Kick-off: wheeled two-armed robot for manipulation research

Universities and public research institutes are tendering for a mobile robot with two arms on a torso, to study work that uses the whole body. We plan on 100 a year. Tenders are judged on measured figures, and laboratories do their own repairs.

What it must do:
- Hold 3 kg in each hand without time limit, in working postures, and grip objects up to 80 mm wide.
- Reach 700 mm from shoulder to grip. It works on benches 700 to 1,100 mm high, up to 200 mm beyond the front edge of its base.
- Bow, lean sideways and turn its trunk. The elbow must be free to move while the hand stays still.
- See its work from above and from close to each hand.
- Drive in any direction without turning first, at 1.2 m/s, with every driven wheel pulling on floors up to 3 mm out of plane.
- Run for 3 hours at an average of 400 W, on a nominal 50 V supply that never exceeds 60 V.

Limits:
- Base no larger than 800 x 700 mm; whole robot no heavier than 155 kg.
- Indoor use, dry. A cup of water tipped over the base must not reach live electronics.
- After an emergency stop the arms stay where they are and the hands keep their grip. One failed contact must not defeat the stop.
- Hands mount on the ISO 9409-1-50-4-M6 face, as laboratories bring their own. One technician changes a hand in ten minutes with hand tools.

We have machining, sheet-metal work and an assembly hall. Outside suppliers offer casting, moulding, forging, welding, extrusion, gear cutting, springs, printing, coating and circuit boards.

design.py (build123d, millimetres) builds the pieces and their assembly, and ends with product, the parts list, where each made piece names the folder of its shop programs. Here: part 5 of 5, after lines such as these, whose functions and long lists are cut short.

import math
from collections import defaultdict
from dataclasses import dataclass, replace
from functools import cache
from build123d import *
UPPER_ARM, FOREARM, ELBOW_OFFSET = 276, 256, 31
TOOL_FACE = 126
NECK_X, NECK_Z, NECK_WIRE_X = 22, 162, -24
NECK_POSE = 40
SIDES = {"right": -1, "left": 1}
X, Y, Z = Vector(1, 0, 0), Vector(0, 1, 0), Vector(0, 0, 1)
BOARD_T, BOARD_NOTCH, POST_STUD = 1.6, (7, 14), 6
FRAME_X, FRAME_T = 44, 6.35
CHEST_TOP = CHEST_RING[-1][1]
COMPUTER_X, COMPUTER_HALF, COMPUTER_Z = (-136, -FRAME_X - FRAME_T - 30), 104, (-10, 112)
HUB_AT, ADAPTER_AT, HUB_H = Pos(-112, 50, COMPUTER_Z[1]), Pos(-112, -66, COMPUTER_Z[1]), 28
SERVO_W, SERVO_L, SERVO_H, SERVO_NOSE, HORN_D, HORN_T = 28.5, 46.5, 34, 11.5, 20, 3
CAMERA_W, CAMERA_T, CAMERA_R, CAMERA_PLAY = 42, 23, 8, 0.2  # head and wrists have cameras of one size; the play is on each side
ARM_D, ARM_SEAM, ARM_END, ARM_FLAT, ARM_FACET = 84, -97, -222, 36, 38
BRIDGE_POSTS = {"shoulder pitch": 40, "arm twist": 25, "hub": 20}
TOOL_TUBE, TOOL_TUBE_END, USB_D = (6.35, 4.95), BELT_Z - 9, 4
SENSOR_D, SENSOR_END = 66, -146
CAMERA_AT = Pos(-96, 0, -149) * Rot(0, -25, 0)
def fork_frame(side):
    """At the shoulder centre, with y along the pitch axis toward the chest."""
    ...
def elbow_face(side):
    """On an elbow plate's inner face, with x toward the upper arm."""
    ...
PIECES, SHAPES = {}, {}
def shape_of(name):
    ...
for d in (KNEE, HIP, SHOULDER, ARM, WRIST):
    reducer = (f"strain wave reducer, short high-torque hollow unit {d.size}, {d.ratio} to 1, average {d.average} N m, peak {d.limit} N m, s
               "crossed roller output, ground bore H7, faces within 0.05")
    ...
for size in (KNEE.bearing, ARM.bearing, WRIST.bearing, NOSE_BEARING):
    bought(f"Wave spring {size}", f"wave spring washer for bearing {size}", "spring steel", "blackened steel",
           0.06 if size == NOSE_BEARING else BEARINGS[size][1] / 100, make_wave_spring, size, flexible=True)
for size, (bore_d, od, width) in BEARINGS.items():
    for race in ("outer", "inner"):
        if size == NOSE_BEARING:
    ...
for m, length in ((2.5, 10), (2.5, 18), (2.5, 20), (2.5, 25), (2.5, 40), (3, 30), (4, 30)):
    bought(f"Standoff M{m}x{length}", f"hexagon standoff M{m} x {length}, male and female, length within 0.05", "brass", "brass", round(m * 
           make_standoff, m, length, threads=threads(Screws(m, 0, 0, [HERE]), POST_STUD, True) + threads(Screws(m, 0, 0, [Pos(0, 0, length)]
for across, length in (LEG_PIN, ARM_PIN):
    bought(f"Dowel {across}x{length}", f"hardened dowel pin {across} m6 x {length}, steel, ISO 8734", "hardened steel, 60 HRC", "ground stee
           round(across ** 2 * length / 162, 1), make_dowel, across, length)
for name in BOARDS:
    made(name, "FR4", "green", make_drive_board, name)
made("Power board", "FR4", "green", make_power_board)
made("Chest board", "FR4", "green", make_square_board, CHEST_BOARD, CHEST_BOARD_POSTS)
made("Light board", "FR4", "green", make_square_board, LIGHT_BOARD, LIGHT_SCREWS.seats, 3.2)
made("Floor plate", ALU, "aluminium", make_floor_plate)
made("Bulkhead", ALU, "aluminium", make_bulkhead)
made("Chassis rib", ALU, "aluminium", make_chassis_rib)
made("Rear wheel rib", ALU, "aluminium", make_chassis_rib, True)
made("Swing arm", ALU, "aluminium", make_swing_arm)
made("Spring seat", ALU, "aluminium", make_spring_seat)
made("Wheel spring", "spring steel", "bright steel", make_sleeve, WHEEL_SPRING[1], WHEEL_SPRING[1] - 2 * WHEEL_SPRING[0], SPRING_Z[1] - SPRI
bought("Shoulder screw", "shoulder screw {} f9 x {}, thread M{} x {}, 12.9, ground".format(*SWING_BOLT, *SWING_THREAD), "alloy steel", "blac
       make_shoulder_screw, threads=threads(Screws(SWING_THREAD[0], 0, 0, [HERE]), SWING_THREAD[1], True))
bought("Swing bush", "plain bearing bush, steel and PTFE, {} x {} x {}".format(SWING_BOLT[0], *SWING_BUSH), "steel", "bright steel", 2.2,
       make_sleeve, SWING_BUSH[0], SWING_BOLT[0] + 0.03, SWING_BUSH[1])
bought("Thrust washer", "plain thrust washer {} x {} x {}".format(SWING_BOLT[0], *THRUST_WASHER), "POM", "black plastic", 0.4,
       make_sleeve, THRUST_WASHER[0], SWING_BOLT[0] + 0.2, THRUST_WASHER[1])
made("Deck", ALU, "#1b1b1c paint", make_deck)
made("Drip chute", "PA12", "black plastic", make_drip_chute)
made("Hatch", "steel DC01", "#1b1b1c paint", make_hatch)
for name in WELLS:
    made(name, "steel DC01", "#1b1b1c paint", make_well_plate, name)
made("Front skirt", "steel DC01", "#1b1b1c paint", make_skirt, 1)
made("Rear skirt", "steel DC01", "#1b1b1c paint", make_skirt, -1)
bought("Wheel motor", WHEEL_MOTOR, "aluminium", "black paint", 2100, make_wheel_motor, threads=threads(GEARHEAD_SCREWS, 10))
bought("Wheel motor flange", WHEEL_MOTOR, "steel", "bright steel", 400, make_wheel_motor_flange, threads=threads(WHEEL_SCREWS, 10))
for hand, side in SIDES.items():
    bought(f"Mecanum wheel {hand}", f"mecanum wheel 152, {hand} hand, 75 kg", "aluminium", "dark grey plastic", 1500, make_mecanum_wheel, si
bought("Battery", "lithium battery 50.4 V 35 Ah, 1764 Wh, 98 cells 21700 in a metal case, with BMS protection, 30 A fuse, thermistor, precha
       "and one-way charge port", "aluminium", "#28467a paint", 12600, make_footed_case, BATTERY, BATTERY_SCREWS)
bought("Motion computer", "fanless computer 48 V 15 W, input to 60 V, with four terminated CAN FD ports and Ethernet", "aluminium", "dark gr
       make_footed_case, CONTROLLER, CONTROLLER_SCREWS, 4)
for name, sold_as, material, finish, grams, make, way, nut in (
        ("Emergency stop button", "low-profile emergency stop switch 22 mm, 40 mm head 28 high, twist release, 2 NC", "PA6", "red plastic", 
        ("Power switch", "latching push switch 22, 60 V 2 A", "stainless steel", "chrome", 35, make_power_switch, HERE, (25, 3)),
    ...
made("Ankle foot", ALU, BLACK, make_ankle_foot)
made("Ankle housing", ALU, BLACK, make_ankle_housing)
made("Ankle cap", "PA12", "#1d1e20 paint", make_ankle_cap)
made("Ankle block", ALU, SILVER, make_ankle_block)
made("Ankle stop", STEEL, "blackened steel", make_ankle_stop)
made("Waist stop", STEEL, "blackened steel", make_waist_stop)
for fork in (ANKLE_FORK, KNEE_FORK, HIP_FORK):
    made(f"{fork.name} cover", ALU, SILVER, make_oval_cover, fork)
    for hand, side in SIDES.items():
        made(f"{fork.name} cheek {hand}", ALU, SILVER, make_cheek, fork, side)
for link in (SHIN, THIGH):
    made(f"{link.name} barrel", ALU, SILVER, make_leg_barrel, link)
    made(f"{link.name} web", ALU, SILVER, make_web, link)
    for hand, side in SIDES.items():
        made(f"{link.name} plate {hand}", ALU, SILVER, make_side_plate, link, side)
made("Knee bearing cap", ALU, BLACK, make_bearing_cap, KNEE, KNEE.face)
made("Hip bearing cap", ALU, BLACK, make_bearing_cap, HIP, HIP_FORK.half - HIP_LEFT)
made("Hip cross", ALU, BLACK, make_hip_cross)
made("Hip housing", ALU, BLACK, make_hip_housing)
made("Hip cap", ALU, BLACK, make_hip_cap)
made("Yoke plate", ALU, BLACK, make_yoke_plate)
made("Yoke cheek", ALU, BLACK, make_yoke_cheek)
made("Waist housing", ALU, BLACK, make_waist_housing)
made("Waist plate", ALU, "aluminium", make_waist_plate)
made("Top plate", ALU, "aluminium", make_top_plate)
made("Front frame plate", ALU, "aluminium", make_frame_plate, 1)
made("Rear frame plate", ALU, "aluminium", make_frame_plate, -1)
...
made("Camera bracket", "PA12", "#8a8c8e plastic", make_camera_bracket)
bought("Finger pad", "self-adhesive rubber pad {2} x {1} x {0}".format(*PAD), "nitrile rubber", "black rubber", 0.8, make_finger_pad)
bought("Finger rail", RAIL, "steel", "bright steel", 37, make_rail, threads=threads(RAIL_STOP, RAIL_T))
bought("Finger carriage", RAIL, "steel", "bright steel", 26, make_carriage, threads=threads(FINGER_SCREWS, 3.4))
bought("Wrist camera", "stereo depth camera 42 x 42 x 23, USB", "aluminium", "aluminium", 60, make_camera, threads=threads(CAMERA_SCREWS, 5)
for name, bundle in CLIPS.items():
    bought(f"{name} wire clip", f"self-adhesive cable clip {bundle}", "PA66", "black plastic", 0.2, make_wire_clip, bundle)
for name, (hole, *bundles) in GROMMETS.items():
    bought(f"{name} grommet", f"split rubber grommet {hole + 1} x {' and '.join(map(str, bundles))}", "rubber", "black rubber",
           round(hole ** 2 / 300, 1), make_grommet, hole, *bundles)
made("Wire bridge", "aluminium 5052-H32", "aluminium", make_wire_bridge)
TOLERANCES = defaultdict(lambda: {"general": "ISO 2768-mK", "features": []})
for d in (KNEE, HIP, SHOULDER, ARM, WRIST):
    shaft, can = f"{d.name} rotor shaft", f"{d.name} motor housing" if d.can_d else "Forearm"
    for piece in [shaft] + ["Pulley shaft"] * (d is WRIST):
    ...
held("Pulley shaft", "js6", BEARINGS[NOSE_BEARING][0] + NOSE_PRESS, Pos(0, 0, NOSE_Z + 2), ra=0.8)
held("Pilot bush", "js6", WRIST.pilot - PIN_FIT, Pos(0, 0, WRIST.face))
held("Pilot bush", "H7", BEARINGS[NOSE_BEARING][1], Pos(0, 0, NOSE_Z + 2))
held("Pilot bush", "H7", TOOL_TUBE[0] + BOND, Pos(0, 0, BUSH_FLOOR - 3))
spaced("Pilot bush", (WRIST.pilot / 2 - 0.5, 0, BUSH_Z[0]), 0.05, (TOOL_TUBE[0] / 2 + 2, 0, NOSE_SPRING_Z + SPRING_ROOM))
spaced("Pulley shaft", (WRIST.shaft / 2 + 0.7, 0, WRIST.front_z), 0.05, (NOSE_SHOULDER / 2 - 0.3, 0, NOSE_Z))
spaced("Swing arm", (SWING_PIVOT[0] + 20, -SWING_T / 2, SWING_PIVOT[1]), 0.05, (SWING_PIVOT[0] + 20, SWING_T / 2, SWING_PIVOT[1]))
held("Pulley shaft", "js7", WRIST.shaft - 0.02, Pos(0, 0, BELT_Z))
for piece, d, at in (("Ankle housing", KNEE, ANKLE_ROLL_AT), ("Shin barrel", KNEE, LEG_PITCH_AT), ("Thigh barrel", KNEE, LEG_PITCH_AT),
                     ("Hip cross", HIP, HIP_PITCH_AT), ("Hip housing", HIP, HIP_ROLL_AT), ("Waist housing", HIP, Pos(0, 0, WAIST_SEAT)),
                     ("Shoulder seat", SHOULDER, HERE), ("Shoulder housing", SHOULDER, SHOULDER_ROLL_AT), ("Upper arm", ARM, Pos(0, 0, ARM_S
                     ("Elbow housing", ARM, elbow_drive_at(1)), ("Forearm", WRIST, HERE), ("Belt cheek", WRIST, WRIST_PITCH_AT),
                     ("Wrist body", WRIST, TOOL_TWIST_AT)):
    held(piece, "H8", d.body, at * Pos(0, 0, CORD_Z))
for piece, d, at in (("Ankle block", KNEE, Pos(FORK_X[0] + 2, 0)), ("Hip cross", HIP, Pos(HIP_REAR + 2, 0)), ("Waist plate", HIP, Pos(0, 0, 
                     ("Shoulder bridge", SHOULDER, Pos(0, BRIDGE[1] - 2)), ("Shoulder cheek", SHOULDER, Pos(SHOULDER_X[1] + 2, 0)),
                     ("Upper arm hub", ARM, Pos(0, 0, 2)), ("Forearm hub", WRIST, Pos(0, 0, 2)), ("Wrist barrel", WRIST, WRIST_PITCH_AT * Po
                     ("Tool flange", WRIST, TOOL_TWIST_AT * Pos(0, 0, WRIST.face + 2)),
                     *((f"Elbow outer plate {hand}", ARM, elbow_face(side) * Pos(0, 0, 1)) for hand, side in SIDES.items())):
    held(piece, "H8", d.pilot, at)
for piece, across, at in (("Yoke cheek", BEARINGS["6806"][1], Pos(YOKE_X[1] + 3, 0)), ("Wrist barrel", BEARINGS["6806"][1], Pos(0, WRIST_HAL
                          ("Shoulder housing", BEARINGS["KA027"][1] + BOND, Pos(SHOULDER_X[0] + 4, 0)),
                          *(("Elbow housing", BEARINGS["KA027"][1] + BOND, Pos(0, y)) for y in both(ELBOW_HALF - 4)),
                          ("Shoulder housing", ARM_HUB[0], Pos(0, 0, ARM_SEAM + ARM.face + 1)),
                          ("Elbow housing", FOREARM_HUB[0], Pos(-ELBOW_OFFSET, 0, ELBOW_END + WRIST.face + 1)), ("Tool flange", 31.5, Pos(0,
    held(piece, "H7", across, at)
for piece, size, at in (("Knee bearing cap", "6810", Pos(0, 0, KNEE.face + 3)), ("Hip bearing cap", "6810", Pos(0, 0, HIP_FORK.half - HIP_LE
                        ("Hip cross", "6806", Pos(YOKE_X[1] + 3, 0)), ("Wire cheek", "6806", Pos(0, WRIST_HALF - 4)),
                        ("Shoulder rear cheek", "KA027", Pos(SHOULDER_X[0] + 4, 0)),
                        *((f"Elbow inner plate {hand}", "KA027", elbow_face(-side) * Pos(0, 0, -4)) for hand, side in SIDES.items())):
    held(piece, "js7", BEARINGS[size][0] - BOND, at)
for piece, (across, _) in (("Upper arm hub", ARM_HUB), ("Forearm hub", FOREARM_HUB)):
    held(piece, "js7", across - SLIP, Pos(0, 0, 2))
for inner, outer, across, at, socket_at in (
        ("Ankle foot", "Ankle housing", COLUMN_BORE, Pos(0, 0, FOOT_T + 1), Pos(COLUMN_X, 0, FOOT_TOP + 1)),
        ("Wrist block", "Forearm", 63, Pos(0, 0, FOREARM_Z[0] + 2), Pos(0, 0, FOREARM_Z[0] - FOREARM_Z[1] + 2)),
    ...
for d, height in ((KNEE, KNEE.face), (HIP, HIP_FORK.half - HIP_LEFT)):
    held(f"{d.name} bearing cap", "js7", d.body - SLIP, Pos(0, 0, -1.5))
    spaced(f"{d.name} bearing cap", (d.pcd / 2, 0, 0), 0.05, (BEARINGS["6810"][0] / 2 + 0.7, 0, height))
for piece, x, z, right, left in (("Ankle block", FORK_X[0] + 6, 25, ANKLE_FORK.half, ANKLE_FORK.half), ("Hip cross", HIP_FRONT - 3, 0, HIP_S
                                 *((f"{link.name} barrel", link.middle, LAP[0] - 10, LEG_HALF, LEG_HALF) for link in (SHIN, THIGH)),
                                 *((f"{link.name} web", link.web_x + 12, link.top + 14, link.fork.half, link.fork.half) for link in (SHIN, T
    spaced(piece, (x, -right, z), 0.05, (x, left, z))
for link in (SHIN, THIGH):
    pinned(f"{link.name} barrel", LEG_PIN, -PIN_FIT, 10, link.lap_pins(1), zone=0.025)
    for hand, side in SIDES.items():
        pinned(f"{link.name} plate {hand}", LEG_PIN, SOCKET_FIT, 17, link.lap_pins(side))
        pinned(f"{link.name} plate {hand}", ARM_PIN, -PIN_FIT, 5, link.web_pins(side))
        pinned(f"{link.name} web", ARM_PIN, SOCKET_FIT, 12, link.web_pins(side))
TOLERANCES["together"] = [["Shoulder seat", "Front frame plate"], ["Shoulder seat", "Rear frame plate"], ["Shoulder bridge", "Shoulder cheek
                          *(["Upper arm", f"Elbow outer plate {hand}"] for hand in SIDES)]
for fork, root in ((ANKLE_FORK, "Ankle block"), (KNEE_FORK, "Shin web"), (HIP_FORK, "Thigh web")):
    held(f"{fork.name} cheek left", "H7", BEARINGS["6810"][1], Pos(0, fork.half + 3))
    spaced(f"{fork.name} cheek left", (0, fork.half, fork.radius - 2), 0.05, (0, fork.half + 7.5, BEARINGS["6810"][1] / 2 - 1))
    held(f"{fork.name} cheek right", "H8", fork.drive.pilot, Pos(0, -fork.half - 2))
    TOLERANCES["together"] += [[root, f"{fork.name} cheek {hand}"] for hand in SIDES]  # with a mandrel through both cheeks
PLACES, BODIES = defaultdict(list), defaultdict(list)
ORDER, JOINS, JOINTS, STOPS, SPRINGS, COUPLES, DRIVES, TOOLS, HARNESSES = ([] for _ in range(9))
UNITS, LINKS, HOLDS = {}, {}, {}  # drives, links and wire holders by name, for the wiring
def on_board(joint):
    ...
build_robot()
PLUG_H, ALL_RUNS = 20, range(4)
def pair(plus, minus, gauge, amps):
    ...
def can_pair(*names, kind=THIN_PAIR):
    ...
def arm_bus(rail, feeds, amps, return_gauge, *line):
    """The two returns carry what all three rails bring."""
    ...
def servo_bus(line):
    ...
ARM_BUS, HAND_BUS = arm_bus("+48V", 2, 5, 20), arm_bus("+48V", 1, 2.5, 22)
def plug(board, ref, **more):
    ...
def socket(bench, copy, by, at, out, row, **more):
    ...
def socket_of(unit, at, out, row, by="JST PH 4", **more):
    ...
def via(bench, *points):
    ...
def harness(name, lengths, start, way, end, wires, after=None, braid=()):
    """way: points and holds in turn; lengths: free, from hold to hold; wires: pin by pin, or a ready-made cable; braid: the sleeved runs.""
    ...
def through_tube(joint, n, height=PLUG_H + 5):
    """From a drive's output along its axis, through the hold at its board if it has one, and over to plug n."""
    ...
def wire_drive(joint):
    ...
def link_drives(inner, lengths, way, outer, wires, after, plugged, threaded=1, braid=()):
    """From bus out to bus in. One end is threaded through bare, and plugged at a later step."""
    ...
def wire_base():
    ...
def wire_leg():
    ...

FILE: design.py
def wire_chest():
    chest, board, side = LINKS["chest"], "Chest board-1", SERVO_W / 2
    harness("neck pan", [70], plug(board, "J4"), via(chest, (10, -18, 50), (2, -28, 72)), socket_of("neck pan", (-20, -side, 0), -Y, X), servo_bus("NECK"), board)
    harness("neck tilt", [140], socket_of("neck pan", (-20, side, 0), Y, X),
            via(chest, (-10, 26, 88), (NECK_WIRE_X, 4, 96), (NECK_WIRE_X, 0, CHEST_TOP), (NECK_WIRE_X + 4, 0, NECK_Z - 14)),
            socket_of("neck tilt", (-15, -side, 0), -Y, Z, after=UNITS["neck tilt"]["copy"]), servo_bus("NECK"), board, ALL_RUNS)
    harness("light", [140], plug(board, "J5"), via(chest, (16, -30, 54), (FRAME_X, -30, 62), (62, -22, 25)), plug("Light board-1", "J1"),
            pair("LIGHT", "GND", 26, 0.02), board)
    harness("user computer", [140], plug(board, "J6"), via(chest, (-5, 28, 0), (-32, 18, -22), (-58, 17, 5)),
            socket(chest, "User computer-1", "Micro-Fit 2x1", (COMPUTER_X[1], 17, 10), X, Y), pair("PC", "GND", 20, 1.5), board)
    harness("motion computer", [130], plug(board, "J7"), via(chest, (0, 5, 28), (-25, -18, 42)), socket_of("motion computer", (0, -25, 0), -Z, Y, "JST PH 10"),
            pair("MOTION", "GND", 24, 0.4) + [core for line in ("CAN", "RIGHT", "LEFT", "NECK") for core in can_pair(line)], board)
    harness("Ethernet", [170], socket_of("motion computer", (-12, 28, 0), -Z, Y, "RJ45"), via(chest, (0, 0, 22), (-25, -28, 10)),
            socket(chest, "User computer-1", "RJ45", (COMPUTER_X[1], -28, 10), X, Y), {"kind": "slim Cat6 patch cable", "d": 3, "amps": 0.1}, board)
    adapter = chest.at(ADAPTER_AT)
    harness("network adapter", [215], socket(adapter, "Network adapter-1", "USB-C", (0, -4, HUB_H), Z, Y), via(adapter, (0, -40, 88), (-5, -92, 40)),
            socket(chest, "User computer-1", "USB-C", (-118, -COMPUTER_HALF, 100), -Y, X), USB_CABLE)
    hub = chest.at(HUB_AT)
    harness("USB hub", [160], socket(hub, "USB hub-1", "USB-C", (0, 0, HUB_H), Z, Y), via(hub, (0, -18, 90), (0, -56, 78)),
            socket(hub, "User computer-1", "USB-C", (0, -74, 0), Z, Y), USB_CABLE)
    # The head camera has a port of its own. Its cable leaves along the tilt axis, and one free loop takes both pan and tilt.
    harness("head camera", [310], socket(chest, "User computer-1", "USB-C", (-90, 0, COMPUTER_Z[1]), Z, Y),
            via(chest, (-80, 15, 200), (-35, 70, 235), (20, 95, 215)),
            socket_of("head camera", (0, CAMERA_W / 2, -14), Y, X, "USB-C"), {**USB_CABLE, "kind": "black USB robot cable with screw locks"})


def wire_arm(hand, n):
    side, chest = SIDES[hand], LINKS["chest"]
    pitch, roll, twist, elbow, turn, bend, tool = (f"{hand} {joint}" for joint in ("shoulder pitch", "shoulder roll", "arm twist", "elbow",
                                                                                   "forearm twist", "wrist pitch", "tool twist"))
    fork, forearm = LINKS[f"{hand} shoulder fork"].at(fork_frame(side)), LINKS[f"{hand} forearm"].at(Rot(0, 0, 90 + 90 * side))
    shoulder, upper, link, wrist, palm = (LINKS[f"{hand} {body}"] for body in ("shoulder", "upper arm", "elbow link", "wrist", "hand"))
    harness(f"bus to {pitch}", [80], plug("Chest board-1", f"J{n + 1}", keyed="label"), via(chest, (0, side * 26, -4)),
            plug(UNITS[pitch]["board"], "J1", keyed="label"), arm_bus(f"{hand.upper()}>+48V", 2, 5, 20, hand.upper(), "CAN"), f"@{pitch} drive")
    link_drives(pitch, [65, 165, 38, 190], [*through_tube(pitch, 2, BRIDGE_POSTS["shoulder pitch"] + 16)[::-1], *via(fork, (8, 60, 0)), HOLDS[f"{hand} bridge"], *via(fork, (52, 51, 0)),
                        HOLDS[f"{hand} shoulder cheek"], *via(fork, (69, 41, 0), (69, 8, 0)), *through_tube(roll, 1)],
                roll, ARM_BUS, f"Shoulder cheek-{n}", f"@{hand} shoulder")
    link_drives(roll, [95, 155, 50], [*via(shoulder, (-47, -18, -7), (-38, -9, -28), (-18, -2, -36)), HOLDS[f"{twist} output"],
                                  *through_tube(twist, 1, BRIDGE_POSTS["arm twist"] + 16)],
                twist, ARM_BUS, UNITS[twist]["board"], f"@{hand} upper arm", threaded=0)
    plate = upper.at(elbow_face(side))
    link_drives(twist, [110, 180], [*via(upper, (3, 10, -196), (0, side * 6, ARM_END)), *via(plate, (53, 0, -10)),
                        HOLDS[f"{hand} elbow plate"], *via(plate, (24, 0, 5), (8, 0, 11)), *through_tube(elbow, 1)],
                elbow, ARM_BUS, UNITS[twist]["board"], f"@{hand} elbow")
    pcb = on_board(elbow)
    in_notch = {"by": "glue", "on": UNITS[elbow]["board"], "at": pcb.point(26.2, -1.5, BOARD_T / 2), "along": pcb.way(-Z)}  # a dab of silicone
    link_drives(elbow, [47, 47, 145, 46], [*via(pcb, (13, -16, PLUG_H + 5), (23, -6, 13)), in_notch, *via(pcb, (28, -1, -8), (35.5, 0, -19), (35.5, 0, -28)),
                        HOLDS[f"{turn} output"], *via(link, (-ELBOW_OFFSET - 7, side * 15, -36)), *through_tube(turn, 1)],
                turn, ARM_BUS, f"@{hand} elbow", f"@{hand} forearm")

    def motor_socket(joint, x, pins=7, **more):
        return socket_of(joint, (x, 0, 0), -Z, Y, f"JST PA {pins}", keyed="label", **more)

    harness(f"bus to {bend}", [66], plug(UNITS[turn]["board"], "J2"), via(forearm, (12, 20, 100), (5, 27, 96)),
            motor_socket(bend, 4, after=f"@{hand} belt cheek"), arm_bus("HAND>+48V", 1, 2.5, 22), f"@{hand} forearm")
    harness(f"bus to {tool}", [50, 120, 16], motor_socket(bend, -4),
            [*via(forearm, (0, 36, 80)), HOLDS[f"{hand} wire cheek"], *via(forearm, (0, 48, 9), (0, 36, 0), (0, 20, 0)),
             *via(wrist, (14, -side * 3, 11)), HOLDS[f"{hand} sleeve"]], motor_socket(tool, -4, after=f"@{hand} wrist body", fitted_in_place=True), HAND_BUS,
            f"@{hand} belt cheek")
    harness(f"bus to {hand} sensor", [26, 150, 62], motor_socket(tool, 4, 4),
            [*via(wrist, (46, side * 2, 20)), HOLDS[f"{hand} sleeve 2"], *via(wrist, (14, side * 2, 10), (0, 0, -12), (0, 0, -60), (0, 0, -90)),
             HOLDS[f"{tool} output"], *via(palm, (7, -3, -115), (10, 6, -113), (0, 12, -111), (-9, 7, -111), (-6, 0, -112))],
            socket_of(f"{hand} sensor", (0, 0, 3 - TOOL_FACE), Z, X, fitted_in_place=True), servo_bus("CAN"), f"Tool flange-{n}")
    harness(f"bus to {hand} gripper", [85], socket_of(f"{hand} sensor", (15, 0, SENSOR_END), -Z, Y), via(palm, (18, 0, -165), (30, 0, -176)),
            socket_of(f"{hand} gripper", (SERVO_NOSE, 0, 6), X, Y), servo_bus("CAN"), UNITS[f"{hand} gripper"]["copy"])

    hub, camera = chest.at(HUB_AT), palm.at(CAMERA_AT)
    loop = {"right": ((90, 35, 80), (45, 45, 10), (5, 45, -45), (-45, 60, -80), (-85, 60, -55), (-80, 20, -15)),
            "left": ((85, -70, 55), (55, -50, 95), (10, -60, 115), (-45, -80, 90), (-75, -70, 40), (-75, -25, -5))}[hand]
    harness(f"{hand} camera", [990 - 40 * side, 530, 525], socket(hub, "USB hub-1", "USB-C", (0, side * 30, HUB_H / 2), Y * side, X),
            [*via(chest, (-125, side * 150, 125), (-150, side * 195, 80), (-160, side * 170, -60), (-130, side * 190, -220), (-95, side * 215, -130),
                  (-70, side * 215, -15)),
             HOLDS[upper.body], *via(upper, (-55, 0, -260)), *via(link, (-80, 0, 10), (-80, -side * 15, -60)), HOLDS[forearm.body], *via(camera, *loop)],
            socket_of(f"{hand} camera", (-21, 0, -12), -X, Y, "micro USB"), USB_CABLE)


USB_CABLE = {"kind": "black USB robot cable", "d": USB_D, "amps": 0.7}
for joint in [name for name, unit in UNITS.items() if "drive" in unit]:
    wire_drive(joint)
wire_base()
wire_leg()
wire_chest()
for n, hand in enumerate(SIDES, 1):
    wire_arm(hand, n)


def copies(name):
    piece = shape_of(name)
    return [place * piece for place in PLACES[name]]


if __name__ == "__main__":
    assembly = Compound(children=[
        *copies("Floor plate"),  # Floor plate
        *copies("Bulkhead"),  # Bulkhead
        *copies("Cap screw M5x16"),  # Cap screw M5x16
        *copies("Leg wire clip"),  # Leg wire clip
        *copies("Chassis rib"),  # Chassis rib
        *copies("Wheel motor"),  # Wheel motor
        *copies("Wheel motor flange"),  # Wheel motor flange
        *copies("Mecanum wheel left"),  # Mecanum wheel left
        *copies("Wheel wire clip"),  # Wheel wire clip
        *copies("Mecanum wheel right"),  # Mecanum wheel right
        *copies("Rear wheel rib"),  # Rear wheel rib
        *copies("Swing arm"),  # Swing arm
        *copies("Swing bush"),  # Swing bush
        *copies("Thrust washer"),  # Thrust washer
        *copies("Shoulder screw"),  # Shoulder screw
        *copies("Wheel spring"),  # Wheel spring
        *copies("Spring seat"),  # Spring seat
        *copies("Battery"),  # Battery
        *copies("Cap screw M4x8"),  # Cap screw M4x8
        *copies("Standoff M2.5x10"),  # Standoff M2.5x10
        *copies("Power board"),  # Power board
        *copies("Cap screw M2.5x6"),  # Cap screw M2.5x6
        *copies("Deck"),  # Deck
        *copies("Drip chute"),  # Drip chute
        *copies("Cap screw M4x10"),  # Cap screw M4x10
        *copies("Stop plate"),  # Stop plate
        *copies("Switch plate"),  # Switch plate
        *copies("Emergency stop button"),  # Emergency stop button
        *copies("Emergency stop button nut"),  # Emergency stop button nut
        *copies("Power switch"),  # Power switch
        *copies("Power switch nut"),  # Power switch nut
        *copies("Charging socket"),  # Charging socket
        *copies("Charging socket nut"),  # Charging socket nut
        *copies("Countersunk screw M5x25"),  # Countersunk screw M5x25
        *copies("Hatch"),  # Hatch
        *copies("Button screw M4x10"),  # Button screw M4x10
        *copies("Ankle foot"),  # Ankle foot
        *copies("Cap screw M8x20"),  # Cap screw M8x20
        *copies("Ankle housing"),  # Ankle housing
        *copies("Knee reducer housing"),  # Knee reducer housing
        *copies("Knee reducer output"),  # Knee reducer output
        *copies("Knee wave generator"),  # Knee wave generator
        *copies("Knee reducer seal"),  # Knee reducer seal
        *copies("Bearing 6805 outer ring"),  # Bearing 6805 outer ring
        *copies("Bearing 6805 inner ring"),  # Bearing 6805 inner ring
        *copies("Knee rotor shaft"),  # Knee rotor shaft
        *copies("O-ring 112x1.5"),  # O-ring 112x1.5
        *copies("Knee rotor"),  # Knee rotor
        *copies("Knee motor housing"),  # Knee motor housing
        *copies("Knee stator"),  # Knee stator
        *copies("Cap screw M3x45"),  # Cap screw M3x45
        *copies("Wave spring 6805"),  # Wave spring 6805
        *copies("Brake body 70"),  # Brake body 70
        *copies("Brake disc 70"),  # Brake disc 70
        *copies("Cap screw M2.5x12"),  # Cap screw M2.5x12
        *copies("Rotor encoder ring 25"),  # Rotor encoder ring 25
        *copies("Knee cable tube"),  # Knee cable tube
        *copies("Output encoder ring 25"),  # Output encoder ring 25
        *copies("Standoff M2.5x25"),  # Standoff M2.5x25
        *copies("Leg drive board"),  # Leg drive board
        *copies("Cap screw M5x20"),  # Cap screw M5x20
        *copies("Ankle stop"),  # Ankle stop
        *copies("Cap screw M5x25"),  # Cap screw M5x25
        *copies("Ankle block"),  # Ankle block
        *copies("Cap screw M5x30"),  # Cap screw M5x30
        *copies("Shin barrel"),  # Shin barrel
        *copies("Leg grommet"),  # Leg grommet
        *copies("Dowel 8x20"),  # Dowel 8x20
        *copies("Shin plate right"),  # Shin plate right
        *copies("Dowel 5x16"),  # Dowel 5x16
        *copies("Shin plate left"),  # Shin plate left
        *copies("Shin web"),  # Shin web
        *copies("Cap screw M6x30"),  # Cap screw M6x30
        *copies("Ankle cheek right"),  # Ankle cheek right
        *copies("Knee bearing cap"),  # Knee bearing cap
        *copies("Bearing 6810 outer ring"),  # Bearing 6810 outer ring
        *copies("Bearing 6810 inner ring"),  # Bearing 6810 inner ring
        *copies("Ankle cheek left"),  # Ankle cheek left
        *copies("Thigh barrel"),  # Thigh barrel
        *copies("Thigh plate right"),  # Thigh plate right
        *copies("Thigh plate left"),  # Thigh plate left
        *copies("Thigh web"),  # Thigh web
        *copies("Knee cheek right"),  # Knee cheek right
        *copies("Cap screw M6x14"),  # Cap screw M6x14
        *copies("Knee cheek left"),  # Knee cheek left
        *copies("Hip housing"),  # Hip housing

        *copies("Hip reducer housing"),  # Hip reducer housing
        *copies("Hip reducer output"),  # Hip reducer output
        *copies("Hip wave generator"),  # Hip wave generator
        *copies("Hip reducer seal"),  # Hip reducer seal
        *copies("Hip rotor shaft"),  # Hip rotor shaft
        *copies("O-ring 85x1.5"),  # O-ring 85x1.5
        *copies("Hip rotor"),  # Hip rotor
        *copies("Hip motor housing"),  # Hip motor housing
        *copies("Hip stator"),  # Hip stator
        *copies("Brake body 62"),  # Brake body 62
        *copies("Brake disc 62"),  # Brake disc 62
        *copies("Hip cable tube"),  # Hip cable tube
        *copies("Cap screw M4x16"),  # Cap screw M4x16
        *copies("Hip cross"),  # Hip cross
        *copies("Hip cheek right"),  # Hip cheek right
        *copies("Hip bearing cap"),  # Hip bearing cap
        *copies("Hip cheek left"),  # Hip cheek left
        *copies("Yoke plate"),  # Yoke plate
        *copies("Waist housing"),  # Waist housing
        *copies("Cap screw M6x25"),  # Cap screw M6x25
        *copies("Bearing 6806 outer ring"),  # Bearing 6806 outer ring
        *copies("Bearing 6806 inner ring"),  # Bearing 6806 inner ring
        *copies("Yoke cheek"),  # Yoke cheek
        *copies("Waist stop"),  # Waist stop
        *copies("Cap screw M4x20"),  # Cap screw M4x20
        *copies("Leg board grommet"),  # Leg board grommet
        *copies("Waist plate"),  # Waist plate
        *copies("Waist grommet"),  # Waist grommet
        *copies("Front frame plate"),  # Front frame plate
        *copies("Shoulder seat"),  # Shoulder seat
        *copies("Cap screw M6x16"),  # Cap screw M6x16
        *copies("Top plate"),  # Top plate
        *copies("Servo case"),  # Servo case
        *copies("Servo horn"),  # Servo horn
        *copies("Cap screw M2.5x8"),  # Cap screw M2.5x8
        *copies("Chest board"),  # Chest board
        *copies("Belly shell"),  # Belly shell
        *copies("Tapping screw 2.9x16"),  # Tapping screw 2.9x16
        *copies("Belly panel"),  # Belly panel
        *copies("Chest panel"),  # Chest panel
        *copies("Light diffuser"),  # Light diffuser
        *copies("Light board"),  # Light board
        *copies("Tapping screw 2.9x8"),  # Tapping screw 2.9x8
        *copies("Rear frame plate"),  # Rear frame plate
        *copies("Chest hood"),  # Chest hood
        *copies("Button screw M4x16"),  # Button screw M4x16
        *copies("Shoulder reducer housing"),  # Shoulder reducer housing
        *copies("Shoulder reducer output"),  # Shoulder reducer output
        *copies("Shoulder wave generator"),  # Shoulder wave generator
        *copies("Shoulder reducer seal"),  # Shoulder reducer seal
        *copies("Bearing 6803 outer ring"),  # Bearing 6803 outer ring
        *copies("Bearing 6803 inner ring"),  # Bearing 6803 inner ring
        *copies("Shoulder rotor shaft"),  # Shoulder rotor shaft
        *copies("O-ring 67x1.5"),  # O-ring 67x1.5
        *copies("Shoulder rotor"),  # Shoulder rotor
        *copies("Shoulder motor housing"),  # Shoulder motor housing
        *copies("Shoulder stator"),  # Shoulder stator
        *copies("Cap screw M3x40"),  # Cap screw M3x40
        *copies("Wave spring 6803"),  # Wave spring 6803
        *copies("Brake body 48"),  # Brake body 48
        *copies("Brake disc 48"),  # Brake disc 48
        *copies("Rotor encoder ring 17"),  # Rotor encoder ring 17
        *copies("Shoulder cable tube"),  # Shoulder cable tube
        *copies("Output encoder ring 17"),  # Output encoder ring 17
        *copies("Standoff M2.5x20"),  # Standoff M2.5x20
        *copies("Arm drive board"),  # Arm drive board
        *copies("Standoff M2.5x40"),  # Standoff M2.5x40
        *copies("Wire bridge"),  # Wire bridge
        *copies("Arm grommet"),  # Arm grommet
        *copies("Cap screw M3x12"),  # Cap screw M3x12
        *copies("Shoulder bridge"),  # Shoulder bridge
        *copies("Arm wire clip"),  # Arm wire clip
        *copies("Shoulder cheek"),  # Shoulder cheek
        *copies("Shoulder housing"),  # Shoulder housing
        *copies("Bearing KA027 outer ring"),  # Bearing KA027 outer ring
        *copies("Bearing KA027 inner ring"),  # Bearing KA027 inner ring
        *copies("Shoulder rear cheek"),  # Shoulder rear cheek
        *copies("Upper arm"),  # Upper arm
        *copies("Arm reducer housing"),  # Arm reducer housing
        *copies("Arm reducer output"),  # Arm reducer output
        *copies("Arm wave generator"),  # Arm wave generator
        *copies("Arm reducer seal"),  # Arm reducer seal
        *copies("Arm rotor shaft"),  # Arm rotor shaft
        *copies("O-ring 61x1.5"),  # O-ring 61x1.5
        *copies("Arm rotor"),  # Arm rotor
        *copies("Arm motor housing"),  # Arm motor housing
        *copies("Arm stator"),  # Arm stator
        *copies("Cap screw M3x35"),  # Cap screw M3x35
        *copies("Arm cable tube"),  # Arm cable tube
        *copies("Upper arm hub"),  # Upper arm hub
        *copies("Countersunk screw M4x12"),  # Countersunk screw M4x12
        *copies("Elbow outer plate right"),  # Elbow outer plate right
        *copies("Elbow housing"),  # Elbow housing
        *copies("Cap screw M4x12"),  # Cap screw M4x12
        *copies("Elbow inner plate right"),  # Elbow inner plate right
        *copies("Wrist reducer housing"),  # Wrist reducer housing
        *copies("Wrist reducer output"),  # Wrist reducer output
        *copies("Wrist wave generator"),  # Wrist wave generator
        *copies("Wrist reducer seal"),  # Wrist reducer seal
        *copies("Bearing 6802 outer ring"),  # Bearing 6802 outer ring
        *copies("Bearing 6802 inner ring"),  # Bearing 6802 inner ring
        *copies("Wrist rotor shaft"),  # Wrist rotor shaft
        *copies("O-ring 47x1.5"),  # O-ring 47x1.5
        *copies("Wrist rotor"),  # Wrist rotor
        *copies("Forearm"),  # Forearm
        *copies("Wrist stator"),  # Wrist stator
        *copies("Wave spring 6802"),  # Wave spring 6802
        *copies("Brake body 39"),  # Brake body 39
        *copies("Brake disc 39"),  # Brake disc 39
        *copies("Rotor encoder ring 15"),  # Rotor encoder ring 15
        *copies("Wrist cable tube"),  # Wrist cable tube
        *copies("Output encoder ring 15"),  # Output encoder ring 15
        *copies("Standoff M2.5x18"),  # Standoff M2.5x18
        *copies("Wrist drive board"),  # Wrist drive board
        *copies("Forearm hub"),  # Forearm hub
        *copies("Countersunk screw M3x12"),  # Countersunk screw M3x12
        *copies("Arm board grommet"),  # Arm board grommet
        *copies("Wrist block"),  # Wrist block
        *copies("Countersunk screw M3x6"),  # Countersunk screw M3x6
        *copies("Belt cheek"),  # Belt cheek
        *copies("Pulley shaft"),  # Pulley shaft
        *copies("Bearing 679 outer ring"),  # Bearing 679 outer ring
        *copies("Bearing 679 inner ring"),  # Bearing 679 inner ring
        *copies("Wave spring 679"),  # Wave spring 679
        *copies("Pilot bush"),  # Pilot bush
        *copies("Pulley 60"),  # Pulley 60
        *copies("Set screw"),  # Set screw
        *copies("Pitch motor"),  # Pitch motor
        *copies("Pitch motor shaft"),  # Pitch motor shaft
        *copies("Pulley 20"),  # Pulley 20
        *copies("Belt 254"),  # Belt 254
        *copies("Wrist barrel"),  # Wrist barrel
        *copies("Wire cheek"),  # Wire cheek
        *copies("Hand wire clip"),  # Hand wire clip
        *copies("Wrist lid"),  # Wrist lid
        *copies("Cap screw M4x25"),  # Cap screw M4x25
        *copies("Wrist body"),  # Wrist body
        *copies("Button screw M6x6"),  # Button screw M6x6
        *copies("Tool cable tube"),  # Tool cable tube
        *copies("Tool grommet"),  # Tool grommet
        *copies("Motor plate"),  # Motor plate
        *copies("Motor sleeve"),  # Motor sleeve
        *copies("Tool motor"),  # Tool motor
        *copies("Tool motor shaft"),  # Tool motor shaft
        *copies("Sleeve grommet"),  # Sleeve grommet
        *copies("Belt 178"),  # Belt 178
        *copies("Cap screw M3x30"),  # Cap screw M3x30
        *copies("Tool flange"),  # Tool flange
        *copies("Force sensor"),  # Force sensor
        *copies("Cap screw M6x20"),  # Cap screw M6x20
        *copies("Gripper hub"),  # Gripper hub
        *copies("Gripper base"),  # Gripper base
        *copies("Standoff M3x30"),  # Standoff M3x30
        *copies("Gripper cover"),  # Gripper cover
        *copies("Rail plate"),  # Rail plate
        *copies("Pinion"),  # Pinion
        *copies("Cap screw M2x6"),  # Cap screw M2x6
        *copies("Countersunk screw M3x10"),  # Countersunk screw M3x10
        *copies("Finger rail"),  # Finger rail
        *copies("Finger carriage"),  # Finger carriage
        *copies("Cap screw M3x8"),  # Cap screw M3x8
        *copies("Cap screw M3x6"),  # Cap screw M3x6
        *copies("Jaw rack"),  # Jaw rack
        *copies("Finger"),  # Finger
        *copies("Cap screw M3x20"),  # Cap screw M3x20
        *copies("Finger pad"),  # Finger pad
        *copies("Camera bracket"),  # Camera bracket
        *copies("Wrist camera"),  # Wrist camera
        *copies("Cap screw M3x10"),  # Cap screw M3x10
        *copies("Elbow outer plate left"),  # Elbow outer plate left
        *copies("Elbow inner plate left"),  # Elbow inner plate left
        *copies("Ankle cap"),  # Ankle cap
        *copies("Ankle cover"),  # Ankle cover
        *copies("Knee cover"),  # Knee cover
        *copies("Hip cover"),  # Hip cover
        *copies("Hip cap"),  # Hip cap
        *copies("Countersunk screw M3x8"),  # Countersunk screw M3x8
        *copies("Shoulder cover"),  # Shoulder cover
        *copies("Button screw M3x6"),  # Button screw M3x6
        *copies("Shoulder cap"),  # Shoulder cap
        *copies("Elbow outer cap"),  # Elbow outer cap
        *copies("Elbow inner cap"),  # Elbow inner cap
        *copies("Belt cover"),  # Belt cover
        *copies("Wrist cap"),  # Wrist cap
        *copies("Sleeve plug"),  # Sleeve plug
        *copies("Upper arm strap"),  # Upper arm strap
        *copies("Forearm strap"),  # Forearm strap
        *copies("Front skirt"),  # Front skirt
        *copies("Rear skirt"),  # Rear skirt
        *copies("Motion computer"),  # Motion computer
        *copies("Back shell"),  # Back shell
        *copies("Standoff M4x30"),  # Standoff M4x30
        *copies("User computer"),  # User computer
        *copies("USB hub"),  # USB hub
        *copies("Network adapter"),  # Network adapter
        *copies("Aerial"),  # Aerial
        *copies("Neck cradle"),  # Neck cradle
        *copies("Cap screw M2x20"),  # Cap screw M2x20
        *copies("Head bracket"),  # Head bracket
        *copies("Head camera"),  # Head camera
    ])

    WHEELS = [name for name in UNITS if name.endswith("wheel")]

    def arms(**angles):
        """The same move on both arms, given for the left one."""
        mirror_of = {"shoulder_roll", "arm_twist", "forearm_twist", "tool_twist"}
        return {f"{hand} {joint.replace('_', ' ')}": angle * (side if joint in mirror_of else 1)
                for hand, side in SIDES.items() for joint, angle in angles.items()}

    product = {
        "name": "RB-Y1 wheeled dual-arm manipulation robot",
        "yearly": 100,
        "pieces": PIECES,
        "bodies": BODIES,
        "joins": JOINS,
        "joints": JOINTS,
        "stops": STOPS,
        "springs": SPRINGS,
        "couples": COUPLES,
        "drives": DRIVES,
        "tools": TOOLS,
        # The base also drives sideways and turns on the spot
        "rolls": {"along": [0, -1, 0], "wheels": [[name, UNITS[name]["tyre"]] for name in WHEELS]},
        "harnesses": HARNESSES,
        "tolerances": TOLERANCES,
        "order": ORDER,
        "show": [
            {"move": {"roll": 250, "neck tilt": -NECK_POSE}, "seconds": 1},
            {"move": {"ankle pitch": 18, "knee": -36, "hip pitch": 24, "neck tilt": 0,
                      **arms(shoulder_pitch=-25, shoulder_roll=-22, arm_twist=-25, elbow=40, forearm_twist=-45, wrist_pitch=-45, tool_twist=30)},
             "seconds": 1.5},
            {"move": arms(gripper=360), "seconds": 1.5},
            {"move": {"ankle pitch": -10, "knee": 20, "hip pitch": -22, "waist": 50, "ankle roll": 6, "hip roll": -8, "neck pan": 25,
                      **arms(shoulder_pitch=-45, elbow=30)}, "seconds": 1.5},
            {"move": arms(gripper=0, tool_twist=-20), "seconds": 1.5},
            {"move": {"ankle pitch": 0, "knee": 0, "hip pitch": 0, "waist": 0, "ankle roll": 0, "hip roll": 0, "neck pan": 0, "neck tilt": 0, "roll": 0,
                      **arms(shoulder_pitch=0, shoulder_roll=0, arm_twist=0, elbow=0, forearm_twist=0, wrist_pitch=0, tool_twist=0)}, "seconds": 1.5},
        ],
        "spec": {"grams": 137000, "volts": 50, "watts": 400, "run_hours": 3},
    }
